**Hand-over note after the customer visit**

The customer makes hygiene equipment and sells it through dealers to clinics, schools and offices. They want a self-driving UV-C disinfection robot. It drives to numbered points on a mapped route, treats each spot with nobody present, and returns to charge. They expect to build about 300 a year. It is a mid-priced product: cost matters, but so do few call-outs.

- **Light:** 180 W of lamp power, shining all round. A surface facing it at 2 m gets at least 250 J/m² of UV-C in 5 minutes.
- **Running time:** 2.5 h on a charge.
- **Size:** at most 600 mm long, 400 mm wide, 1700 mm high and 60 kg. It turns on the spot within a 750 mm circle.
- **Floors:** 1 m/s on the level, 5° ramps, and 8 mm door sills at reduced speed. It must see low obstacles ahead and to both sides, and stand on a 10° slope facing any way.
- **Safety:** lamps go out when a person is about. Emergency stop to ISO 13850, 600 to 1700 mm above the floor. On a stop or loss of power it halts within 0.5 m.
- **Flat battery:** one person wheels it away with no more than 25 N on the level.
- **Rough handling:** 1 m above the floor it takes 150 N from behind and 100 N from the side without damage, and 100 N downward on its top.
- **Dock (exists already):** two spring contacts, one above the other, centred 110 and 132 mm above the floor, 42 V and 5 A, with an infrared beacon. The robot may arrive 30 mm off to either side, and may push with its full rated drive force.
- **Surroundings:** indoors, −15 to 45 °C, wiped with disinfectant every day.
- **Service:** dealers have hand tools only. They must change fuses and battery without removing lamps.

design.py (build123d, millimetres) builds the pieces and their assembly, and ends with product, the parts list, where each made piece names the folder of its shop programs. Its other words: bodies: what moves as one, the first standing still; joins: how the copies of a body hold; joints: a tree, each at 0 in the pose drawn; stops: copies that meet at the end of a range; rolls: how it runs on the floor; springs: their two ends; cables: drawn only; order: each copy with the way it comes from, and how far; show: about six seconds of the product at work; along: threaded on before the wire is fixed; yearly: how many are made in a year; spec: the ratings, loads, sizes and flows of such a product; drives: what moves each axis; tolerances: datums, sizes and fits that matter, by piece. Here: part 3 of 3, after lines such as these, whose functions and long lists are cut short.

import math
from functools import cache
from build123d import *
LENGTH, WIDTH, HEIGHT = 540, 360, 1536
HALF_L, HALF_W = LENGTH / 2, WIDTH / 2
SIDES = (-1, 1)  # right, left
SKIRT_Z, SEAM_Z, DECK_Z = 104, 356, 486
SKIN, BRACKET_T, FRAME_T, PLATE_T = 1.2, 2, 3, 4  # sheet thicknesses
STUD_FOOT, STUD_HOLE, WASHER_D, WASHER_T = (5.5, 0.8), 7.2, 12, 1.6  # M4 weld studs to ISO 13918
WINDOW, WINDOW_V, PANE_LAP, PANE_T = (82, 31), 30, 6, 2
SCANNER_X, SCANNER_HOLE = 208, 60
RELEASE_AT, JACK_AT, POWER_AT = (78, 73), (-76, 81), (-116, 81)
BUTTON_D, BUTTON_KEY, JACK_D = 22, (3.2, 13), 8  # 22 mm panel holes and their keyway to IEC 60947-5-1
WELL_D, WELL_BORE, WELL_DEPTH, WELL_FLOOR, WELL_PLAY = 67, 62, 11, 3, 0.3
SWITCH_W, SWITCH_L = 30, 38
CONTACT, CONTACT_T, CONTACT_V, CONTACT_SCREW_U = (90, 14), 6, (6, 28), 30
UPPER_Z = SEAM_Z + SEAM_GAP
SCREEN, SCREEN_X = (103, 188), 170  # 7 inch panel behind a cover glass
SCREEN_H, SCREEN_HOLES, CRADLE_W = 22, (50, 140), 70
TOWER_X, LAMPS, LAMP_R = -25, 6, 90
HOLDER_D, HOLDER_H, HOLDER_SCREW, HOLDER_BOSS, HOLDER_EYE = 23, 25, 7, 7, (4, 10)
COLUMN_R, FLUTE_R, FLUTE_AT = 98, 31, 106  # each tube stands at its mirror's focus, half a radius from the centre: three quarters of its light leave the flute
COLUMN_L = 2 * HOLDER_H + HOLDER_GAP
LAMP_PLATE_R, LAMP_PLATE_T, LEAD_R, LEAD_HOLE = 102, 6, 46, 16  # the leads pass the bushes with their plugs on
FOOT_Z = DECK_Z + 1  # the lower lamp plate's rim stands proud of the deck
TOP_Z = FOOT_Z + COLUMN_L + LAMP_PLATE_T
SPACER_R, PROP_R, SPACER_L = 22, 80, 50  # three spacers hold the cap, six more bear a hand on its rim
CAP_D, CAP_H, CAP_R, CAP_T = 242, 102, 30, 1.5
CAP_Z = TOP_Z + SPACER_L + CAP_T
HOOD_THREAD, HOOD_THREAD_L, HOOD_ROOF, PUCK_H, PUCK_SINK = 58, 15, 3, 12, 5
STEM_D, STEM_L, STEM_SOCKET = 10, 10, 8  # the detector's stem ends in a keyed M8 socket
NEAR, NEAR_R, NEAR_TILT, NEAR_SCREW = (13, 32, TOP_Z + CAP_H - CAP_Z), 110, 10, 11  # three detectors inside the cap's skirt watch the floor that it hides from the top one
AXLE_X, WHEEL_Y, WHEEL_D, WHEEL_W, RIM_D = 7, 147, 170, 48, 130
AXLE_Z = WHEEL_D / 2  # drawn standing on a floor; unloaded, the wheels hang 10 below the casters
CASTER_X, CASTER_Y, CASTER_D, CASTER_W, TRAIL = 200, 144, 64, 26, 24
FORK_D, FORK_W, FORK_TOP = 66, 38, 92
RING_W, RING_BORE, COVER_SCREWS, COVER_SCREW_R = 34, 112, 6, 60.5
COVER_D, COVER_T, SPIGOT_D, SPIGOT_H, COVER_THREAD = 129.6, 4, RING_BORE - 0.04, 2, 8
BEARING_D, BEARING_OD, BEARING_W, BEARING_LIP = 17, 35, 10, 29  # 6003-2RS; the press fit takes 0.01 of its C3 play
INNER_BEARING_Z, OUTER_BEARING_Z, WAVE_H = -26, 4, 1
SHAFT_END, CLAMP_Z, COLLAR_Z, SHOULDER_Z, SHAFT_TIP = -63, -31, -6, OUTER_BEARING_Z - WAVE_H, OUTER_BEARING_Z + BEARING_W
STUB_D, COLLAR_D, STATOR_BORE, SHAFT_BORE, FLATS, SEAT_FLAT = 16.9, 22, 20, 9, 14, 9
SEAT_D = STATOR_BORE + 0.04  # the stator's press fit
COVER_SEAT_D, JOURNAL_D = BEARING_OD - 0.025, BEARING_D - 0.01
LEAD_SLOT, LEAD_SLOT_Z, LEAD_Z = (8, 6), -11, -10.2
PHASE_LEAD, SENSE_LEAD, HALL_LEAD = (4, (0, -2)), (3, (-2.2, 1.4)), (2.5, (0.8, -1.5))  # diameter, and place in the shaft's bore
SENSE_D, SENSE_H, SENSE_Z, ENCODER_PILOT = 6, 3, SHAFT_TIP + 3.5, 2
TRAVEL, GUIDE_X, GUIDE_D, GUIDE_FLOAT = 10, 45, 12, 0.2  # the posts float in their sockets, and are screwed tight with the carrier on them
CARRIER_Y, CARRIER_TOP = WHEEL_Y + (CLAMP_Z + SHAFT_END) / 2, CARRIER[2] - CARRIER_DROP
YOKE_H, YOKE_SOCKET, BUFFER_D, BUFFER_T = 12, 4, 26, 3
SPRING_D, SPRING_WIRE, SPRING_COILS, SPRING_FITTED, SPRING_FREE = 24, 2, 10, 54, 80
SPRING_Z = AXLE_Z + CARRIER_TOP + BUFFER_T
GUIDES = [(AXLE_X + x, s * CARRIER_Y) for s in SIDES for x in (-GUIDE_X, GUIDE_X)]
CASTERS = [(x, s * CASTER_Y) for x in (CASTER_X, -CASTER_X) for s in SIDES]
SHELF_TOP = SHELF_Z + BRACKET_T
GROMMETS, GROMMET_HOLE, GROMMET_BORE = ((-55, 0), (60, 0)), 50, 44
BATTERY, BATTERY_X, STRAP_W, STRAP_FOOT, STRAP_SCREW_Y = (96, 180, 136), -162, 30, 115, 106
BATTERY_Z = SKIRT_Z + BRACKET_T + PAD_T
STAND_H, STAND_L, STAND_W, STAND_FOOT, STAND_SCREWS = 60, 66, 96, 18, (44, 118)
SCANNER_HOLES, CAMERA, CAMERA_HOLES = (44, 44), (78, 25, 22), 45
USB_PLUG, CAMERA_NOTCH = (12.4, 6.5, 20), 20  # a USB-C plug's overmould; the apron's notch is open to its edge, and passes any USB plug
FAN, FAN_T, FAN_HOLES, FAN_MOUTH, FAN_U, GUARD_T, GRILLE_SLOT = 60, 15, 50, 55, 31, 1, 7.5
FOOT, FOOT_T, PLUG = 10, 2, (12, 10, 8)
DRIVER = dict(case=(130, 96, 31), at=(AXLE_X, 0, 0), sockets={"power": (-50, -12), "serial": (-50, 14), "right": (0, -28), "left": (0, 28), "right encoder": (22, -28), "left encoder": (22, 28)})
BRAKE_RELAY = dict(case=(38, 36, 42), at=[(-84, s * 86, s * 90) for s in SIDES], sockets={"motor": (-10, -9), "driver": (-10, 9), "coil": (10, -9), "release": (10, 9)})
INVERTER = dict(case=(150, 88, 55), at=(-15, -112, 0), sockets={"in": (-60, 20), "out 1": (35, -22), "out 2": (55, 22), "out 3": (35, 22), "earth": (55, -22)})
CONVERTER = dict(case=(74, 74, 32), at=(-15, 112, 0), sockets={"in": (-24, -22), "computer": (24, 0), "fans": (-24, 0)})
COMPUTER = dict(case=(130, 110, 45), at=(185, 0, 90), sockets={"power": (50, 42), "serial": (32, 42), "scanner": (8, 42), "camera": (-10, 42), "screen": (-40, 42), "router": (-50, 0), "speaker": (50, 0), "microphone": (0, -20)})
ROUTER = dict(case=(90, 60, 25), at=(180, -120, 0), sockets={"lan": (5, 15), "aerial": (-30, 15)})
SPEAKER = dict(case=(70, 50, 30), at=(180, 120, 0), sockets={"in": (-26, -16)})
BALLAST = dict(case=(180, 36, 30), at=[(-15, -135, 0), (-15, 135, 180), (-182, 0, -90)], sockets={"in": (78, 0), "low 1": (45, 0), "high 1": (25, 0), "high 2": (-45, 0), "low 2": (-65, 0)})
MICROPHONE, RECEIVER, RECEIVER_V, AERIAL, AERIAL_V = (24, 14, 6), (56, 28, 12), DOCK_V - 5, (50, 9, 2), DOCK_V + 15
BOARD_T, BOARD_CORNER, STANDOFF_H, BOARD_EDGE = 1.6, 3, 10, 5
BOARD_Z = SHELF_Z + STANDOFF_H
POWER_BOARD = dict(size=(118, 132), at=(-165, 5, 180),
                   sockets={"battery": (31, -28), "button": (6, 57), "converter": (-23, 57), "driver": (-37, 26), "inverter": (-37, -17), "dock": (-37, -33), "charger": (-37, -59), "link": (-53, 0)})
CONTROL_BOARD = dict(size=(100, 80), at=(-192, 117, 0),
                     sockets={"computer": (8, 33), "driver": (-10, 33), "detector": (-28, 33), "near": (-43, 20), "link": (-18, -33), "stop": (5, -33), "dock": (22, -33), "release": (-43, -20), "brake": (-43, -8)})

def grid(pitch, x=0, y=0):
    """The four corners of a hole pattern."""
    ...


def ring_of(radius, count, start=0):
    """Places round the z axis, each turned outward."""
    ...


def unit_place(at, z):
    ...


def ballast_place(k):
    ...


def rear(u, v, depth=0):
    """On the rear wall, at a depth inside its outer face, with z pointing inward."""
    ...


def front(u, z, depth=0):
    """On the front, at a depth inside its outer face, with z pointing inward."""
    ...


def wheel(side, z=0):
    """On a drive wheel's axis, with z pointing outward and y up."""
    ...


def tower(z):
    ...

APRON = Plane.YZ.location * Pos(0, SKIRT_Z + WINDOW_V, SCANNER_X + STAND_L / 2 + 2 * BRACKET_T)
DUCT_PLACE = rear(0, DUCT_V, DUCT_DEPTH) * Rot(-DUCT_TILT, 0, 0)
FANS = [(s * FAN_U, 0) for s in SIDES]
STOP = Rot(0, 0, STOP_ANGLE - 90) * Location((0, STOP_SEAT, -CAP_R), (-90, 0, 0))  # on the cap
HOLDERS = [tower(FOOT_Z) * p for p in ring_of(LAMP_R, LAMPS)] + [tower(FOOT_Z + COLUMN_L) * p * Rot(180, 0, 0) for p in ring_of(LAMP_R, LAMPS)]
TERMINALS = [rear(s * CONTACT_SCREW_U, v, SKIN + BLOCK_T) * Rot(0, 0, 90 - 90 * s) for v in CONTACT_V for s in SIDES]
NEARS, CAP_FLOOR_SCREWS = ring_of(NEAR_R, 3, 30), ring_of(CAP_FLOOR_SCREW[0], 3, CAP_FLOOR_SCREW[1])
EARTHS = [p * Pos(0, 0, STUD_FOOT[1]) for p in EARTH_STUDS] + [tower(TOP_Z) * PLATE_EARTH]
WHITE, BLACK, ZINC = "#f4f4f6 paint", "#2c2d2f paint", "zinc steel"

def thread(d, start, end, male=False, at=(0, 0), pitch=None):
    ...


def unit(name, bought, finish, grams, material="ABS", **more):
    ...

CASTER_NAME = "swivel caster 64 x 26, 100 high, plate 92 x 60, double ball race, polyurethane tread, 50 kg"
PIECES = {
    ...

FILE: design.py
    **unit("Wave washer", "wave washer 22 x 17.3 for bearing preload, 1.8 mm free", "blackened steel", 0.4, "spring steel", flexible=True),
    **unit("Circlip", "circlip 17 x 1, DIN 471", "blackened steel", 0.8, "spring steel", flexible=True),
    **unit("Guide bush", "linear ball bushing LM12LUU, 12 x 21 x 57, sealed and greased", "steel", 80, "steel"),
    **unit("Encoder", "magnetic encoder 4096 lines, 5 V", "green plastic", 2, "FR4"),
    **unit("Encoder magnet", "disc magnet 6 x 3, N35SH, diametrically magnetised", "nickel", 0.6, "steel"),
    **unit("Caster plate", CASTER_NAME, BLACK, 170, "steel"),
    **unit("Caster fork", CASTER_NAME, BLACK, 220, "steel"),
    **unit("Caster wheel", CASTER_NAME, "#2c2d2f plastic", 90, "PA6"),
    **unit("Battery", "lithium battery 37 V 28 Ah, 10S8P, with thermistor, 60 W heating film, and protection board that bars charging below 5 degrees", "#2456b8 plastic", 4600),
    **unit("Motor driver", "two-channel servo driver 24 to 48 V, 15 A a channel, 30 A peak, with braking stop input", "black paint", 450, "aluminium"),
    **unit("Brake relay", "two-pole changeover relay 15 A, coil 12 V 0.9 W, flange mount", "black plastic", 60),
    **unit("Inverter", "sine inverter 36 V to 220 V, 300 W", "aluminium", 750, "aluminium"),
    **unit("Converter", "DC converter 36 V to 12 V, 10 A", "aluminium", 270, "aluminium"),
    **unit("Navigation computer", "fanless navigation computer 12 V 15 W with gyro", "dark grey paint", 650, "aluminium"),
    **unit("Router", "4G and dual-band Wi-Fi router 12 V 4 W", "black paint", 180, "aluminium"),
    **unit("Aerial", "adhesive 4G and Wi-Fi antenna", "black plastic", 2),
    **unit("Speaker", "boxed speaker 4 ohm 5 W", "black plastic", 90),
    **unit("Microphone", "microphone module with adhesive face", "black plastic", 3),
    **unit("Dock receiver", "infrared docking receiver 5 V with adhesive face", "black plastic", 15),
    **unit("Ballast", "electronic preheat ballast 220 V, 2 x 30 W", "white paint", 190, "steel"),
    **unit("Fan", "fan 60 x 15, 12 V 2 W, 10 l/s, 55 Pa", "black plastic", 35),
    **unit("Laser scanner", "laser scanner 270 degrees, 20 m, 12 V 4 W", "#101014 plastic", 150, threads=[thread(3, 0, 8, at=p) for p in grid(SCANNER_HOLES)]),
    **unit("Depth camera", "depth camera, USB 5 V 2 W", "black plastic", 60, threads=[thread(3, 0, 8, at=(s * CAMERA_HOLES / 2, 0)) for s in SIDES]),
    **unit("Touch screen", "7 inch touch panel computer 1024 x 600, 12 V 6 W", "#0c1445 plastic", 380, threads=[thread(3, 0, 8, at=p) for p in grid(SCREEN_HOLES)]),
    **unit("Person detector", "24 GHz all-round presence sensor 5 V 0.2 W, contact closed while clear", "white plastic", 20, threads=[thread(STEM_D, 0, -STEM_L, True)]),
    **unit("Near person detector", "24 GHz presence sensor 5 V 0.2 W, 150 degrees, 6 m, contact closed while clear, fluoropolymer case", "white plastic", 25, "PTFE",
           threads=[thread(3, 0, -8, at=(0, s * NEAR_SCREW)) for s in SIDES]),
    **unit("UV lamp", "UV-C quartz tube 30 W, 19 x 894.6, G13, 11.2 W at 254 nm", "#62e4ff plastic", 110, "glass"),
    **unit("Lamp holder", "ceramic G13 twist lamp holder 250 V 2 A", "#e6e6ea plastic", 22, "ceramic", threads=[thread(3, 0, 8, at=(0, s * HOLDER_SCREW)) for s in SIDES]),
    **unit("Emergency stop button", "latching emergency stop button 22 mm, 32 mm head, normally closed, 3 A", "#c0281e plastic", 35, threads=[thread(BUTTON_D, 0, -14, True)]),
    **unit("Brake release switch", "rotary cam switch 22 mm, two positions, five poles, 10 A", "black plastic", 70, threads=[thread(BUTTON_D, 5, -WELL_FLOOR, True)]),
    **unit("Release knob", "push-on bar knob 56 mm for a 6 mm flatted spindle", "#5a5658 plastic", 18),
    **unit("Power button", "latching power switch 22 mm, 48 V 5 A", "stainless steel", 30, "stainless steel", threads=[thread(BUTTON_D, 0, -14, True)]),
    **unit("Button nut", "panel nut M22x1.5", "nickel", 5, "brass", threads=[thread(BUTTON_D, 0, 4)]),
    **unit("Cap spacer", "hexagon spacer M4 x 50, male and female", "nickel", 21, "brass", threads=[thread(4, 0, -LAMP_PLATE_T, True), thread(4, SPACER_L, SPACER_L - 10)]),
    **unit("Weld stud", "weld stud M4 x 10, ISO 13918", "steel", 1, "steel", threads=[thread(4, STUD_FOOT[1], 10, True)]),
    **unit("Block stud", "weld stud M4 x 20, ISO 13918", "steel", 2, "steel", threads=[thread(4, STUD_FOOT[1], 20, True)]),
    **unit("Stud washer", "heavy washer 4.3 x 12 x 1.6, DIN 7349", "zinc steel", 1.2, "steel"),
    **unit("Contact bush", "round spacer 7 x 4.3 x 10", "nickel", 2, "brass"),
    **unit("Fan guard", "finger guard for a 60 mm fan", "zinc steel", 12, "steel"),
    **unit("Lead plug", "two-hole silicone cable seal 9 mm", "black rubber", 0.5, "silicone"),
    **unit("Ring terminal", "crimp ring terminal M4, 1.5 mm2", "tin", 1, "copper"),
    **unit("Lead bush", "snap bush for a 16 mm hole in 6 mm plate", "black plastic", 0.6, "PA6"),
    **unit("Lead seal", "oval silicone grommet 8 x 6", "black rubber", 0.2, "silicone"),
    **unit("Screen seal", "MS polymer glazing sealant", "black rubber", 1.3, "rubber"),
    **unit("Grommet", "rubber grommet for a 50 mm hole in 2 mm sheet", "black rubber", 7, "rubber"),
}


def copies(name, first=1, last=None):
    return [f"{name}-{k}" for k in range(first, (last or first) + 1)]


def pair(name, k):
    """The two copies on drive wheel k."""
    return copies(name, 2 * k - 1, 2 * k)


def each(k, *names):
    return [f"{name}-{k}" for name in names]


# ---- Bodies, joints and joins
WHEELS = ((1, -1, "right"), (2, 1, "left"))
CORNERS = list(zip((1, 2, 3, 4), CASTERS, ("front right", "front left", "rear right", "rear left")))
WALL_NUTS, RAIL_NUTS = ["Panel nut-1", "Panel nut-3"], ["Panel nut-2", "Panel nut-4"]
BODIES, JOINTS, STOPS, SPRINGS, DRIVES, JOINS = {"base": []}, [], [], [], [], []
for k, s, side in WHEELS:
    BODIES[f"{side} carrier"] = [*each(k, "Wheel carrier", "Shaft clamp", "Motor shaft", "Lead plug", "Motor stator", "Encoder", "Wave washer", "Circlip"), *pair("Lead seal", k),
                                 *pair("Clamp screw", k), *pair("Guide bush", k), *pair("Bearing inner ring", k), *pair("Buffer", k + 2)]
    BODIES[f"{side} wheel"] = [*each(k, "Rotor ring", "Tyre", "Motor rotor", "Inner cover", "Outer cover", "Encoder magnet"), *pair("Bearing outer ring", k), *copies("Locked cover screw", 12 * k - 11, 12 * k)]
    JOINTS += [{"name": f"{side} suspension", "type": "slide", "on": "base", "moves": f"{side} carrier", "at": [AXLE_X, s * CARRIER_Y, AXLE_Z], "axis": [0, 0, 1], "range": [-TRAVEL, TRAVEL]},
               {"name": f"{side} wheel", "type": "hinge", "on": f"{side} carrier", "moves": f"{side} wheel", "at": [AXLE_X, s * WHEEL_Y, AXLE_Z], "axis": [0, 1, 0]}]
    STOPS += [{"joint": f"{side} suspension", "at": -TRAVEL, "between": [f"Wheel carrier-{k}", f"Buffer-{2 * k}"]},
              {"joint": f"{side} suspension", "at": TRAVEL, "between": [f"Buffer-{2 * k + 4}", f"Spring sleeve-{2 * k}"]}]
    SPRINGS += [{"copy": f"Spring-{n}", "from": [f"{side} carrier", [*GUIDES[n - 1], SPRING_Z]], "to": ["base", [*GUIDES[n - 1], SPRING_Z + SPRING_FITTED]]} for n in (2 * k - 1, 2 * k)]
    DRIVES += [{"joint": f"{side} wheel", "by": each(k, "Motor stator", "Motor rotor"), "rated": 5, "peak": 12, "speed": round(math.degrees(1200 / AXLE_Z)), "brake": False}]  # 1.2 m/s
    JOINS += [[*each(k, "Motor stator", "Motor shaft"), "press"], [*each(k, "Encoder", "Motor shaft"), "glue"], [*each(k, "Tyre", "Rotor ring"), "overmould"],
              *[[seal, f"Motor shaft-{k}", "glue"] for seal in (*pair("Lead seal", k), f"Lead plug-{k}")], [*each(k, "Circlip", "Motor shaft"), "snap"],
              *[[ring, cover, "press"] for ring, cover in zip(pair("Bearing outer ring", k), each(k, "Inner cover", "Outer cover"))],
              [*each(k, "Motor rotor", "Rotor ring"), "glue"], [*each(k, "Encoder magnet", "Outer cover"), "glue"], [f"Wheel guard-{k}", "Drive tub-1", "weld"],
              *[[buffer, f"Guide yoke-{k}", "glue"] for buffer in pair("Buffer", k)], *[[bush, f"Wheel carrier-{k}", "glue"] for bush in pair("Guide bush", k)]]
for k, (x, y), corner in CORNERS:
    BODIES[f"{corner} fork"], BODIES[f"{corner} caster wheel"] = [f"Caster fork-{k}"], [f"Caster wheel-{k}"]
    JOINTS += [{"name": f"{corner} swivel", "type": "hinge", "on": "base", "moves": f"{corner} fork", "at": [x, y, FORK_TOP], "axis": [0, 0, 1]},
               {"name": f"{corner} caster", "type": "hinge", "on": f"{corner} fork", "moves": f"{corner} caster wheel", "at": [x - math.copysign(TRAIL, x), y, CASTER_D / 2], "axis": [0, 1, 0]}]
# The lower shell, but for its rear wall, is TIG stitch welded in a jig and ground flush; the screen's cradle and the well's bracket are spot welded, the duct is tacked to its panel, and the studs are welded on by capacitor discharge.
JOINS += [[f"{a}-1", f"{b}-1", "weld"] for a, b in (("Slot wedge", "Slot floor"), ("Slot wedge", "Brow"), ("Nose", "Slot floor"), ("Screen cradle", "Upper shell"), ("Well bracket", "Rear wall"),
                                                    ("Fan duct", "Service panel"), ("Stop boss", "Cap"),
                                                    *[(wall, other) for wall in ("Right wall", "Left wall") for other in ("Brow", "Nose", "Slot floor", "Rear rail")])]
JOINS += [[stud, f"{sheet}-1", "weld"] for sheet, studs in (("Tower bridge", copies("Weld stud", 1, 3)), ("Shelf", ["Weld stud-4"]), ("Upper shell", ["Weld stud-5"]), ("Right wall", ["Weld stud-6"]),
                                                            ("Rear wall", copies("Block stud", 1, 2))) for stud in studs]
JOINS += [[nut, f"{sheet}-1", "press"] for sheet, nuts in (
    ("Right wall", pair("Shell nut", 1)), ("Left wall", pair("Shell nut", 2)), ("Rear wall", pair("Shell nut", 3) + WALL_NUTS), ("Rear rail", RAIL_NUTS),
    ("Chassis plate", copies("Chassis nut", 1, 24) + copies("Dowel", 1, 4)), ("Battery strap", pair("Strap nut", 1)), ("Fan duct", copies("Fan nut", 1, 4)),
    ("Contact brace", pair("Brace nut", 1)), ("Shelf", copies("Standoff", 1, 8) + copies("Shelf nut", 1, 16)), ("Tower bridge", copies("Ballast nut", 1, 6) + copies("Deck nut", 1, 6))) for nut in nuts]
JOINS += [["Release knob-1", "Brake release switch-1", "press"]]
JOINS += [[f"UV lamp-{k % LAMPS + 1}", f"Lamp holder-{k + 1}", "snap"] for k in range(2 * LAMPS)]  # a twist lock with a detent
JOINS += [[ring, "Shelf-1", "snap"] for ring in copies("Grommet", 1, 2)] + [[bush, f"Lamp plate-{k}", "snap"] for k in (1, 2) for bush in copies("Lead bush", 7 * k - 6, 7 * k)]
JOINS += [[reflector, "Column-1", "glue"] for reflector in copies("Reflector", 1, LAMPS)]  # the flutes' lips hold them; silicone at both ends stops them rattling
# Panes and small modules are bonded with acrylic foam tape, and the pads are self-adhesive; the battery is changed with its tray.
# The lower lamp plate, its holders and the column's foot are bedded in silicone, which isn't drawn
JOINS += [[a, b, "glue"] for a, b in (("Front window-1", "Nose-1"), ("Dock window-1", "Rear wall-1"), ("Dock receiver-1", "Dock window-1"), ("Aerial-1", "Dock window-1"),
                                      ("Microphone-1", "Upper shell-1"), ("Battery pad-1", "Battery tray-1"), ("Battery-1", "Battery pad-1"),
                                      ("Deck seal-1", "Upper shell-1"), ("Screen seal-1", "Touch screen-1"), ("Screen seal-1", "Upper shell-1"),
                                      *[(pad, "Battery strap-1") for pad in copies("Strap pad", 1, 2)])]


# ---- Cables
def cable(d, *corners, finish="black rubber"):
    """A cable along straight runs, bent at a little over three diameters."""
    points = [Vector(*c) for c in corners]
    ways = [(b - a).normalized() for a, b in zip(points, points[1:])]
    through = [(points[0], ways[0])]
    for corner, u, v in zip(points[1:], ways, ways[1:]):
        leg = 3.2 * d * math.tan(math.radians(u.get_angle(v)) / 2)
        through += [(corner - u * leg, u), (corner + v * leg, v)]
    through.append((points[-1], ways[-1]))
    return {"d": d, "finish": finish, "through": [["base", [round(c, 2) for c in p], [round(c, 3) for c in way]] for p, way in through]}


def socket(unit, name, place=None):
    return tuple(((place or unit_place(unit["at"], SKIRT_Z if unit is DRIVER else SHELF_TOP)) * Pos(*unit["sockets"][name], unit["case"][2] + PLUG[2])).position)


def header(board, name):
    return point(unit_place(board["at"], BOARD_Z + BOARD_T), *board["sockets"][name])


def across(a, b, z):
    """The corners from a to b by way of the level z: along x and then y where there is room for the bends."""
    elbow = [(b[0], a[1], z)] if min(abs(a[0] - b[0]), abs(a[1] - b[1])) > 45 else []
    return [(*a[:2], z), *elbow, (*b[:2], z), b]


def patch(d, a, b, z, **look):
    return cable(d, a, *across(a, b, z), **look)


def riser(d, run, spot, end, z, **look):
    """Forward past the battery, inward behind the suspension, and up through the rear grommet at a spot in its bore."""
    x, y, (_, lane, low) = GROMMETS[0][0] + spot[0], GROMMETS[0][1] + spot[1], run[-1]
    return cable(d, *run, (GROMMETS[0][0] - GROMMET_HOLE, lane, low), (x, y, low), *across((x, y), end, z), **look)


def motor_lead(d, s, side, inside, end, z):
    """Through the hollow shaft, then in a free loop to the chassis."""
    run = [tuple((wheel(s) * Pos(*p)).position) for p in (*inside, (*inside[-1][:2], SHAFT_END - 4 * d))]
    lead = cable(d, *run, *across(run[-1], end, z))
    moving = 2 * len(run) - 1
    lead["through"] = [[f"{side} carrier", *p[1:]] for p in lead["through"][:moving]] + lead["through"][moving + 1:]
    return lead


def hall_lead(s, side):
    """From the stator through the shaft's lower slot to the encoder's board."""
    d, at = HALL_LEAD
    lead = cable(d, *[point(wheel(s), *p) for p in ((at[0], -30, LEAD_SLOT_Z), (*at, LEAD_SLOT_Z), (*at, SHAFT_TIP - ENCODER_PILOT))])
    return {**lead, "through": [[f"{side} carrier", *p[1:]] for p in lead["through"]]}


def relay_socket(k, name):
    return socket(BRAKE_RELAY, name, unit_place(BRAKE_RELAY["at"][k - 1], SKIRT_Z))


def point(place, *offset):
    return tuple((place * Pos(*offset)).position)


def on_tower(radius, angle, z):
    return point(tower(z) * ring_of(radius, 1, angle)[0], 0, 0)


def down_column(start, turn, spot, name, z):
    """From under the cap by way of a turn, down through the middle bushes at a spot in their bores, to the control board."""
    return cable(3, start, (*start[:2], turn[2]), turn, (TOWER_X + spot[0], spot[1], turn[2]), *across((TOWER_X + spot[0], spot[1]), header(CONTROL_BOARD, name), z))


def release_lead(k, s):
    """From the brake release past the battery to a brake relay."""
    (x, y, z), end = RELEASE_ENDS[k - 1], relay_socket(k, "release")
    return cable(PHASE_LEAD[0], (x, y, z), (x, s * (LANE + 4), z), (end[0] - 32, s * (LANE + 4), z), (*end[:2], z), end)


def fan_lead(u, z):
    start, turn = (point(DUCT_PLACE, u, FAN / 2 - 2, FAN_T + reach) for reach in (GUARD_T, 20))
    return cable(2, start, turn, *across(turn, socket(CONVERTER, "fans"), z))

def lamp_leads(k, outlet, lamp):
    low, high = (socket(BALLAST, f"{end} {outlet}", ballast_place(k)) for end in ("low", "high"))
    hole = point(tower(0) * ring_of(LEAD_R, LAMPS)[lamp], 0, 0)
    return [patch(3, low, point(HOLDERS[lamp], 0, 0, -LAMP_PLATE_T), 420 - 4 * outlet, finish="white plastic"),
            cable(3, high, (*high[:2], 404), (*hole[:2], 404), *across(hole, point(HOLDERS[lamp + LAMPS], 0, 0, -LAMP_PLATE_T), TOP_Z + 20), finish="white plastic")]


RED, GREEN, LANE, BACK = {"finish": "red rubber"}, {"finish": "green plastic"}, 110, -HALF_L + 45
LUGS = [point(t, 14, 0, 2) for t in TERMINALS]
POWER_END, JACK_END, STOP_END = point(rear(*POWER_AT), 0, 0, 28), point(rear(*JACK_AT), 0, 0, 13), point(tower(CAP_Z) * STOP, 0, 1 - BUTTON_D / 2, -23)
RELEASE_ENDS = [point(rear(*RELEASE_AT), s * SWITCH_W / 2, v, depth) for s, v, depth in ((-1, -8, 36), (1, 10, 36), (1, -4, 44))]  # right motor, left motor, stop loop
NEAR_ENDS = [point(tower(TOP_Z) * p, 0, 0, STEM_SOCKET) for p in NEARS]
RECEIVER_END, AERIAL_END = (point(rear(0, v), 0, 0, SKIN + PANE_T + size[2]) for v, size in ((RECEIVER_V, RECEIVER), (AERIAL_V, AERIAL)))
BATTERY_END = (BATTERY_X + BATTERY[0] / 2 + 12, 0, BATTERY_Z + BATTERY[2] - 30)
EARTH_ENDS, EARTH_TURNS = ([point(p, reach, 0, 2) for p in EARTHS] for reach in (14, 24))
SCANNER_END, CAMERA_END = (SCANNER_X - 38, 0, SKIRT_Z + STAND_H + 15), point(APRON, 0, 0, -USB_PLUG[2])
MICROPHONE_END = point(front(0, UPPER_Z + MICROPHONE[1] / 2), 0, 0, SKIN + MICROPHONE[2])

# Rails
#   37 V (30 to 42), 28 Ah, from the battery; 30 A main fuse on the power board; 8 A mean, 27 A peak.
#     20 A fuse and drive relay -> servo driver -> brake relays -> both hub motors, 12 A a phase at peak.
#       Each stator's Hall sensors and thermistor join the encoder's lead on its board, and return to the driver with it.
#     10 A fuse, guard relay and lamp relay in series -> inverter -> 220 V, 0.9 A -> three ballasts -> both ends of six lamps.
#     Charging contacts and socket, 42 V 5 A, each through diodes of its own -> 7.5 A fuse -> battery. It charges when flat or switched off; nothing feeds the bare contacts.
#       Below 5 degrees the battery's protection board bars the charge, and gives the current to the heating film.
#     5 A fuse and power button -> converter, and the power board's 12 V module, without which no relay closes.
#     All five fuses stand in one row behind the fans, 70 inside the hatch.
#   12 V, 3.3 A, from the converter: both fans; computer, and through it scanner, screen and router.
#   12 V, 0.45 A, from the module, by the link between the boards: relay coils, control board. One RS-485 line joins computer, control board and servo driver.
#   5 V, 0.2 A, from the control board: its microcontroller, the four person detectors and the dock receiver. Camera, microphone and speaker hang on the computer.
# The stop button's closed contact, in series with one pole of the brake release, feeds all six relay coils and the driver's stop input: either cuts drives, precharge and lamps.
# A brake relay that drops parts its motor from the driver and shorts the three phases. That needs no supply, so the power button, a blown fuse and a flat battery brake too:
#   from 1.2 m/s it stops in 0.33 m. On a slope the driver holds; the hub motors have no holding brake, and without power it creeps down 5 degrees at 0.1 m/s.
#   Both shorts run through the other four poles of the brake release. A quarter turn of its knob opens them, with or without power, and about 17 N wheel the robot away.
# Driver and inverter are precharged through 47 ohm, each behind its branch's fuse and a relay; the driver's is a PTC, which shuts a short down to 2 W.
#   The control board reads both outputs back, and after a welded contact starts nothing.
# The top detector sees down to 15 degrees below the horizon; the three near ones see from 10 degrees below it down to the deck, all round.
#   Top and near detectors have a line each, which is high only while all is clear; each line holds off guard relay and lamp relay, by transistors of its own.
#   Before each lighting the control board restarts the detectors, and both lines must stay low meanwhile. The lamps burn while the robot stands, after 40 s of warning.
# Earth: inverter -> bridge -> top lamp plate and lower shell, each by a wire of its own; the upper shell's wire ends on the shelf, which is bolted bare to inverter and bridge.
#   Column, lower lamp plate, tube guards, cap floor and cap bear on earthed metal with masked faces.
# Cables are drawn by their shortest way, without their plugs and ties, and without the 300 mm of slack that lets cap, deck, hatch, rear wall, scanner and battery be moved aside and unplugged
CABLES = [
    cable(8, BATTERY_END, (GROMMETS[0][0] - 8, 0, BATTERY_END[2]), *across((GROMMETS[0][0] - 8, 0), header(POWER_BOARD, "battery"), 345), **RED),  # 2 x 4 mm2
    patch(6, header(POWER_BOARD, "driver"), socket(DRIVER, "power"), 358, **RED),  # 2 x 2.5 mm2
    patch(5, header(POWER_BOARD, "inverter"), socket(INVERTER, "in"), 368, **RED),  # 2 x 1.5 mm2
    patch(4, header(POWER_BOARD, "converter"), socket(CONVERTER, "in"), 376, **RED),
    patch(4, header(POWER_BOARD, "link"), header(CONTROL_BOARD, "link"), 350),
    patch(4, socket(CONVERTER, "computer"), socket(COMPUTER, "power"), 345, **RED),
    patch(3, socket(COMPUTER, "serial"), header(CONTROL_BOARD, "computer"), 364),
    patch(3, socket(DRIVER, "serial"), header(CONTROL_BOARD, "driver"), 356),
    *[fan_lead(u, 352 + 3 * k) for k, (u, _) in enumerate(FANS)],
    patch(3, header(CONTROL_BOARD, "detector"), (TOWER_X, 0, CAP_Z + PUCK_H - STEM_L - STEM_SOCKET), 386),  # plugged in under the cap
    down_column(STOP_END, on_tower(45, 95, TOP_Z + 42), (2.5, 2.7), "stop", 380),
    down_column(NEAR_ENDS[1], on_tower(60, 170, TOP_Z + 30), (2.5, -2.7), "near", 374),
    *[cable(3, NEAR_ENDS[a], *[on_tower(NEAR_R, first + 30 * k, TOP_Z + 22) for k in range(5)], NEAR_ENDS[b]) for a, b, first in ((1, 2, 150), (2, 0, 270))],
    riser(3, [RELEASE_ENDS[2], (RELEASE_ENDS[2][0], LANE, RELEASE_ENDS[2][2])], (0, 12), header(CONTROL_BOARD, "release"), 325),
    *[release_lead(k, s) for k, s, side in WHEELS],  # 3 x 0.75 mm2
    riser(3, [POWER_END], (0, -14), header(POWER_BOARD, "button"), 382, **RED),
    riser(3, [RECEIVER_END, (BACK, *RECEIVER_END[1:]), (BACK, -LANE, RECEIVER_END[2])], (-7, -12), header(CONTROL_BOARD, "dock"), 312),
    riser(2, [AERIAL_END, (BACK, *AERIAL_END[1:]), (BACK, -LANE, AERIAL_END[2])], (3, -5), socket(ROUTER, "aerial"), 340),
    *[riser(2.5, [lug, (lug[0], 60, lug[2]), (BACK - 20, LANE + 4 * n, lug[2]), (BACK - 20, LANE + 4 * n, 225 + 6 * n)], (-6 - 6 * n, 12), point(Pos(*header(POWER_BOARD, "dock")), 5 * n - 2.5, 0), 392 + 4 * n, **look)
      for n, lug, look in ((0, LUGS[3], RED), (1, LUGS[1], {}))],
    riser(4, [JACK_END, (BACK - 10, *JACK_END[1:]), (BACK - 10, 6 - LANE, JACK_END[2])], (-14, -9), header(POWER_BOARD, "charger"), 404, **RED),  # 2 x 1 mm2
    *[motor_lead(PHASE_LEAD[0], s, side, [(0, 30, LEAD_Z), (*PHASE_LEAD[1], LEAD_Z)], relay_socket(k, "motor"), 196) for k, s, side in WHEELS],  # 3 x 0.75 mm2, fluoropolymer
    *[patch(PHASE_LEAD[0], relay_socket(k, "driver"), socket(DRIVER, side), 170) for k, s, side in WHEELS],
    patch(2.5, relay_socket(1, "coil"), relay_socket(2, "coil"), 164),
    cable(2.5, relay_socket(2, "coil"), *across(relay_socket(2, "coil"), (GROMMETS[0][0] + 8, 4, 240), 215), *across((GROMMETS[0][0] + 8, 4), header(CONTROL_BOARD, "brake"), 334)),
    *[hall_lead(s, side) for k, s, side in WHEELS],  # seven cores
    *[motor_lead(SENSE_LEAD[0], s, side, [(*SENSE_LEAD[1], SHAFT_TIP - ENCODER_PILOT)], socket(DRIVER, f"{side} encoder"), 180) for k, s, side in WHEELS],  # ten cores, shielded
    cable(4, SCANNER_END, (GROMMETS[1][0] + 8, 0, SCANNER_END[2]), *across((GROMMETS[1][0] + 8, 0), socket(COMPUTER, "scanner"), 346)),
    cable(3, CAMERA_END, (125, *CAMERA_END[1:]), (125, 0, 162), (GROMMETS[1][0] - 6, 0, 162), *across((GROMMETS[1][0] - 6, 0), socket(COMPUTER, "camera"), 354)),
    patch(4, (SCREEN_X, -30, DECK_Z - SCREEN_H - PLUG[2]), socket(COMPUTER, "screen"), 400),
    patch(4, socket(COMPUTER, "router"), socket(ROUTER, "lan"), 345),
    patch(2.5, socket(COMPUTER, "speaker"), socket(SPEAKER, "in"), 340),
    cable(2, MICROPHONE_END, (socket(COMPUTER, "microphone")[0], *MICROPHONE_END[1:]), socket(COMPUTER, "microphone")),
    *[patch(4, socket(INVERTER, f"out {k + 1}"), socket(BALLAST, "in", ballast_place(k)), 392 + 5 * (k == 1), finish="white plastic") for k in range(3)],
    cable(2.5, EARTH_ENDS[0], EARTH_TURNS[0], *across(EARTH_TURNS[0], socket(INVERTER, "earth"), 380), **GREEN),
    cable(2.5, EARTH_ENDS[4], EARTH_TURNS[4], (*EARTH_TURNS[4][:2], 400), (*EARTH_ENDS[3][:2], 360), EARTH_ENDS[3], **GREEN),
    cable(2.5, EARTH_ENDS[1], EARTH_TURNS[1], *across(EARTH_TURNS[1], (TOWER_X - 2.8, 0, TOP_Z + 20), 428), (*EARTH_TURNS[6][:2], TOP_Z + 20), EARTH_TURNS[6], EARTH_ENDS[6], **GREEN),
    cable(2.5, EARTH_ENDS[2], EARTH_TURNS[2], *across(EARTH_TURNS[2], (BACK - 20, *EARTH_TURNS[5][1:]), 408), EARTH_TURNS[5], EARTH_ENDS[5], **GREEN),
    *[lead for k, lamps in enumerate(((5, 4), (2, 1), (3, 0))) for outlet, lamp in enumerate(lamps, 1) for lead in lamp_leads(k, outlet, lamp)],
]


# ---- Order of assembly
UP, DOWN, AHEAD, ASTERN, LEFT, RIGHT = (0, 0, 1), (0, 0, -1), (1, 0, 0), (-1, 0, 0), (0, 1, 0), (0, -1, 0)
BLOWING, STOP_OUT = DUCT_PLACE.z_axis.direction, STOP.z_axis.direction


def put(names, way=None, travel=30):
    names = [names] if isinstance(names, str) else names
    step = {"put": [n if n[0] == "@" or n[-1].isdigit() else f"{n}-1" for n in names]}
    return {**step, "from": list(way), "travel": travel} if way else step


def group(name, *steps):
    return {"group": name, "steps": list(steps)}


def hub_motor(k, s, side):
    out, inboard = (0, s, 0), (0, -s, 0)
    return [
        group(f"{side} stator", put(f"Motor shaft-{k}"), put(f"Lead seal-{2 * k - 1}", UP, 10), put(f"Lead seal-{2 * k}", DOWN, 10), put(f"Motor stator-{k}", out, 40), put(f"Wave washer-{k}", out),
              put(f"Encoder-{k}", out), put(f"Lead plug-{k}", inboard)),
        group(f"{side} back", put(f"Inner cover-{k}"), put(each(2 * k - 1, "Bearing inner ring", "Bearing outer ring"), out)),
        group(f"{side} lid", put(f"Outer cover-{k}"), put(f"Encoder magnet-{k}", inboard), put(each(2 * k, "Bearing inner ring", "Bearing outer ring"), inboard)),
        group(f"{side} slide", put(f"Wheel carrier-{k}"), put(pair("Guide bush", k), UP, 70)),
        group(f"{side} drive", put(f"Rotor ring-{k}"), put(f"Tyre-{k}", out, 50), put(f"Motor rotor-{k}", out, 50), put(f"@{side} lid", out, 50), put(copies("Locked cover screw", 12 * k - 11, 12 * k - 6), out),
              put(f"@{side} stator", inboard, 60), put(f"@{side} back", inboard, 60), put(copies("Locked cover screw", 12 * k - 5, 12 * k), inboard), put(f"Circlip-{k}", inboard, 40),
              put(f"@{side} slide", UP, 40), put(f"Shaft clamp-{k}", DOWN), put(pair("Clamp screw", k), DOWN)),
    ]


def nutted(first, last, way, terminals=()):
    """Washers and nuts on a run of studs, over their earth terminals if they have any."""
    return [put(names, way) for names in (terminals, copies("Stud washer", first, last), copies("Stud nut", first, last)) if names]


def earthed(first, last, way):
    return nutted(first, last, way, copies("Ring terminal", first + 4, last + 4))


def lamp_in(k):
    """Slid in with its pins in line with the slot, then given a quarter turn."""
    at = point(HOLDERS[k], 0, 0)
    return {**put(f"UV lamp-{k + 1}", tuple((Vector(*at) - Vector(TOWER_X, 0, FOOT_Z)).normalized()), 40), "turn": {"at": list(at), "axis": list(UP), "angle": 90}}


ORDER = [
    *[step for w in WHEELS for step in hub_motor(*w)],
    group("running gear", put("Drive tub"), *[put(f"Wheel guard-{k}", (0, s, 0)) for k, s, side in WHEELS], put(copies("Guide yoke", 1, 2), UP, 70), put(copies("Guide post", 1, 4), UP, 70),
          put(copies("Buffer", 1, 4), UP, 150), *[put(f"@{side} drive", UP, 200) for k, s, side in WHEELS], put(copies("Guide screw", 1, 4), DOWN), put(copies("Buffer", 5, 8), UP, 80),
          put(copies("Spring", 1, 4), UP, 80), put(copies("Spring sleeve", 1, 4), UP, 70), put(copies("Guide yoke", 3, 4), UP), put(copies("Guide screw", 5, 8), UP)),
    group("scanner", put("Scanner stand"), put("Laser scanner", UP), put(copies("Scanner screw", 1, 4), DOWN, 70), put("Depth camera", AHEAD), put(copies("Camera screw", 1, 2), ASTERN, 80)),
    group("right side", put("Right wall"), put(pair("Shell nut", 1), UP, 10), put("Weld stud-6", AHEAD)),
    group("left side", put("Left wall"), put(pair("Shell nut", 2), UP, 10)),
    group("rail", put("Rear rail"), put(RAIL_NUTS, AHEAD)),
    group("lower shell", put("Slot floor"), put("Slot wedge", UP), put("Nose", DOWN), put("Brow", UP), put("@right side", RIGHT, 40), put("@left side", LEFT, 40),
          put("@rail", ASTERN), put("Front window", ASTERN)),
    group("contacts", put("Contact block"), put(copies("Charging contact", 1, 2), ASTERN), *[put(copies(name, 1, 4), AHEAD) for name in ("Contact bush", "Ring terminal", "Spring washer", "Contact screw")]),
    group("brace", put("Contact brace"), put(pair("Brace nut", 1), UP, 10)),
    group("back", put("Rear wall"), put("Well bracket", AHEAD), put(pair("Shell nut", 3), UP, 10), put(WALL_NUTS + copies("Block stud", 1, 2), AHEAD),
          put("Dock window", AHEAD), put(["Dock receiver", "Aerial"], AHEAD), put("@contacts", AHEAD), put(copies("Block screw", 1, 2), ASTERN), put("@brace", AHEAD), *nutted(7, 8, AHEAD),
          put("Button well", LEFT, 140), put("Brake release switch", AHEAD, 40), put("Button nut-1", ASTERN), put("Release knob", ASTERN),
          put(["Power button", "Charge socket"], ASTERN, 50), put(["Button nut-2", "Socket nut"], AHEAD, 40)),
    group("duct", put("Fan duct"), put(copies("Fan nut", 1, 4), tuple(-BLOWING), 5)),
    group("hatch", put("Service panel"), put("@duct", AHEAD), *[put(copies(name, 1, count), BLOWING) for name, count in (("Fan", 2), ("Fan guard", 2), ("Fan screw", 4))]),
    group("strap", put("Battery strap"), put(pair("Strap nut", 1), UP, 150), put(copies("Strap pad", 1, 2), DOWN, 150)),
    group("battery pack", put("Battery tray"), put("Battery pad", UP, 40), put("Battery", UP, 40), put("@strap", UP, 150)),
    group("electrics", put("Shelf"), put(copies("Standoff", 1, 8) + copies("Shelf nut", 1, 16), DOWN), put("Weld stud-4", ASTERN), put(copies("Grommet", 1, 2), UP),
          put(["Power board", "Control board"], UP, 80), put(copies("Board screw", 1, 8), UP),
          put(["Inverter", "Converter", "Navigation computer", "Router", "Speaker"], UP, 80), put(copies("Locked unit screw", 1, 16), UP)),
    *[group(name, put(f"Lamp plate-{k}"), put(copies("Lead bush", 7 * k - 6, 7 * k), UP), put(copies("Lamp holder", 6 * k - 5, 6 * k), way), put(copies("Holder screw", 12 * k - 11, 12 * k), other))
      for name, k, way, other in (("foot", 1, UP, DOWN), ("head", 2, DOWN, UP))],
    group("bridge", put("Tower bridge"), put(copies("Weld stud", 1, 3), DOWN), put(copies("Ballast nut", 1, 6), UP), *[put(copies("Deck nut", 3 * k - 2, 3 * k), (0, -s, -1)) for k, s, side in WHEELS],
          put(copies("Ballast", 1, 3), DOWN, 50), put(copies("Locked ballast screw", 1, 6), DOWN), *earthed(1, 3, DOWN)),
    group("tower", put("Column"), put(copies("Reflector", 1, 6), UP, COLUMN_L + 10), put("@head", UP, 40), put(copies("Column screw", 7, 12), UP), put("@foot", DOWN, 40), put("@bridge", DOWN),
          put(copies("Column screw", 1, 6), DOWN), put("Ring terminal-11", UP), put("Spring washer-5", UP), put("Locked earth screw", UP), put(copies("Cap spacer", 1, 9), UP)),
    group("deck", put("Upper shell"), put(["Screen cradle", "Weld stud-5"], DOWN, 140), put("Touch screen", UP, 40), put(copies("Screen screw", 1, 4), DOWN), {**put("Screen seal"), "in_place": "poured"},
          *earthed(5, 5, DOWN), put("Microphone", ASTERN), put("Deck seal", DOWN, 140)),
    group("near detectors", put("Cap floor"), put(copies("Near person detector", 1, 3), DOWN), put(copies("Detector screw", 1, 6), UP)),
    group("crown", put("Cap"), put("Stop boss", STOP_OUT), put("Emergency stop button", STOP_OUT, 40), put("Button nut-3", tuple(-STOP_OUT))),
    group("detector", put("Detector base"), put("Person detector", UP)),
    # The base gets its wheels while it is still light enough to be turned over.
    put("Chassis plate"), put(copies("Chassis nut", 1, 24), UP), put(copies("Dowel", 1, 4), DOWN), put(copies("Lower post", 1, 4), UP), put(copies("Locked post screw", 1, 4), DOWN),
    put(["Motor driver", *pair("Brake relay", 1)], UP, 170), put(copies("Locked driver screw", 1, 8), UP),
    put("@running gear", DOWN, 110), put(copies("Locked tub screw", 1, 8), DOWN), put("@scanner", DOWN, 170), put(copies("Locked stand screw", 1, 4), DOWN),
    put("@lower shell", UP, 220), put(copies("Shell screw", 1, 4), DOWN),
    put([c for k in (1, 2, 3, 4) for c in each(k, "Caster plate", "Caster fork", "Caster wheel")], DOWN), put(copies("Locked caster screw", 1, 16), DOWN, 110),
    put(copies("Post stud", 1, 4), UP), put("@electrics", UP, 110), put(copies("Upper post", 1, 4), UP, 110), put("@tower", UP, 60), put(copies("Locked post screw", 5, 8), UP),
    *earthed(6, 6, AHEAD),
    # The deck goes on and off with the tubes out. It rests on blocks, 150 up, while screen and microphone are plugged in; its earth wire hangs free, and is nutted from behind once it is down.
    put("@deck", UP, 1150), *[put(copies("Locked deck screw", 3 * k - 2, 3 * k), (0, s, 1)) for k, s, side in WHEELS], *earthed(4, 4, ASTERN),
    put("@near detectors", UP, 120), put(copies("Locked floor screw", 1, 3), UP), *[lamp_in(k) for k in range(LAMPS)],
    *[step for k, way in ((1, AHEAD), (2, ASTERN)) for step in (put(f"Tube guard-{k}", way, 120), put(copies("Locked guard screw", 4 * k - 3, 4 * k - 2), RIGHT),
                                                                put(copies("Locked guard screw", 4 * k - 1, 4 * k), LEFT))],
    put("@crown", UP, 120), put("@detector", UP), put(copies("Cap screw", 1, 3), UP), put("Detector hood", UP, 50),
    # Battery and rear wall go in last, with the robot's rear over the bench's edge; they come out again with deck, tubes and cap in place.
    {"put": ["@battery pack"], "path": [[0, 0, 6], [-170, 0, 0]]}, put(copies("Locked strap screw", 1, 2), DOWN),
    put("@back", ASTERN, 50), put(copies("Shell screw", 5, 6) + pair("Brace screw", 1), DOWN), put("@hatch", ASTERN, 60), put(copies("Locked panel screw", 1, 4), ASTERN),
]

product = {
    "name": "UV disinfection mobile robot",
    "yearly": 300,
    "pieces": PIECES,
    "bodies": BODIES,
    "joins": JOINS,
    "joints": JOINTS,
    "stops": STOPS,
    "springs": SPRINGS,
    "drives": DRIVES,
    "rolls": {"along": [1, 0, 0], "wheels": [[f"{side} wheel", f"Tyre-{k}"] for k, s, side in WHEELS] + [[f"{corner} caster", f"Caster wheel-{k}"] for k, at, corner in CORNERS]},
    "cables": CABLES,
    "order": ORDER,
    "show": [
        {"move": {"rear right swivel": 180, "rear left swivel": -180, "roll": 150}, "seconds": 1},
        {"move": {"roll": 700}, "seconds": 1.4},
        {"move": {"right suspension": 8, "left suspension": 8, "roll": 780}, "seconds": 0.4},
        {"move": {"right suspension": 0, "left suspension": 0, "roll": 860}, "seconds": 0.4},
        {"light": True, "seconds": 2},
        {"light": False, "seconds": 0.2},
        {"move": {"front right swivel": 180, "front left swivel": -180, "rear right swivel": 0, "rear left swivel": 0, "roll": 760}, "seconds": 0.8},
        {"move": {"roll": 0}, "seconds": 1.4},
    ],
    "tolerances": {
        # The stator is 0.012 to 0.047 tight in its H7 bore, and the spigots have 0.02 to 0.11 of play; with the magnets' glue line the air gap of 0.5 keeps 0.3 at worst.
        "Motor shaft": {"general": "ISO 2768-mK", "features": [*[{"at": [JOURNAL_D / 2, 0, z + BEARING_W / 2], "size": "js6", "ra": 0.8} for z in (INNER_BEARING_Z, OUTER_BEARING_Z)],  # 17 g6
                                                               {"at": [SEAT_D / 2, 0, (COLLAR_Z + SHOULDER_Z) / 2], "size": "js6", "position": 0.02, "ra": 0.8},
                                                               {"at": [STUB_D / 2, 0, CLAMP_Z + 2], "size": "h9"}]},
        **{cover: {"general": "ISO 2768-mK", "features": [{"at": [COVER_SEAT_D / 2, 0, z], "size": "JS6", "position": 0.03},  # within 35 P7
                                                          {"at": [SPIGOT_D / 2, 0, -SPIGOT_H / 2], "size": "js7", "position": 0.03}]} for cover, z in (("Inner cover", COVER_T), ("Outer cover", -BEARING_W))},
        "Wheel carrier": {"general": "ISO 2768-mK", "features": [{"at": [s * GUIDE_X, 0, 0], "size": "H7", "position": 0.05} for s in SIDES]
                                                                + [{"at": [s * BEARING_D / 2, 0, 0], "place": 0.04} for s in SIDES]},
        "Guide yoke": {"general": "ISO 2768-mK", "features": [{"at": [s * GUIDE_X + (GUIDE_D + GUIDE_FLOAT) / 2, 0, YOKE_H - YOKE_SOCKET / 2], "position": 0.05} for s in SIDES]},
        "Rotor ring": {"general": "ISO 2768-mK", "features": [{"at": [RING_BORE / 2, 0, 0], "size": "H8"}]},
    },
    "spec": {"size": [LENGTH, WIDTH, HEIGHT], "grams": 55000, "volts": 37, "watts": 290, "run_hours": 2.5, "celsius": [-15, 45], "loads": [
        {"on": "Column-1", "newtons": 150, "way": [1, 0, 0], "at": [TOWER_X - 85, 49, 1000]},
        {"on": "Column-1", "newtons": 100, "way": [0, 1, 0], "at": [TOWER_X, -COLUMN_R, 1000]},  # sideways it tips at 65 N
        {"on": "Cap-1", "newtons": 100, "way": [0, 0, -1], "at": [TOWER_X + CAP_D / 2 - CAP_R, 0, CAP_Z]},
        {"on": "Charging contact-2", "newtons": 118, "way": [1, 0, 0], "at": [SKIN - HALF_L - CONTACT_T, 0, SKIRT_Z + CONTACT_V[1]]},  # the drives' rated pull, against the dock
    ]},
}
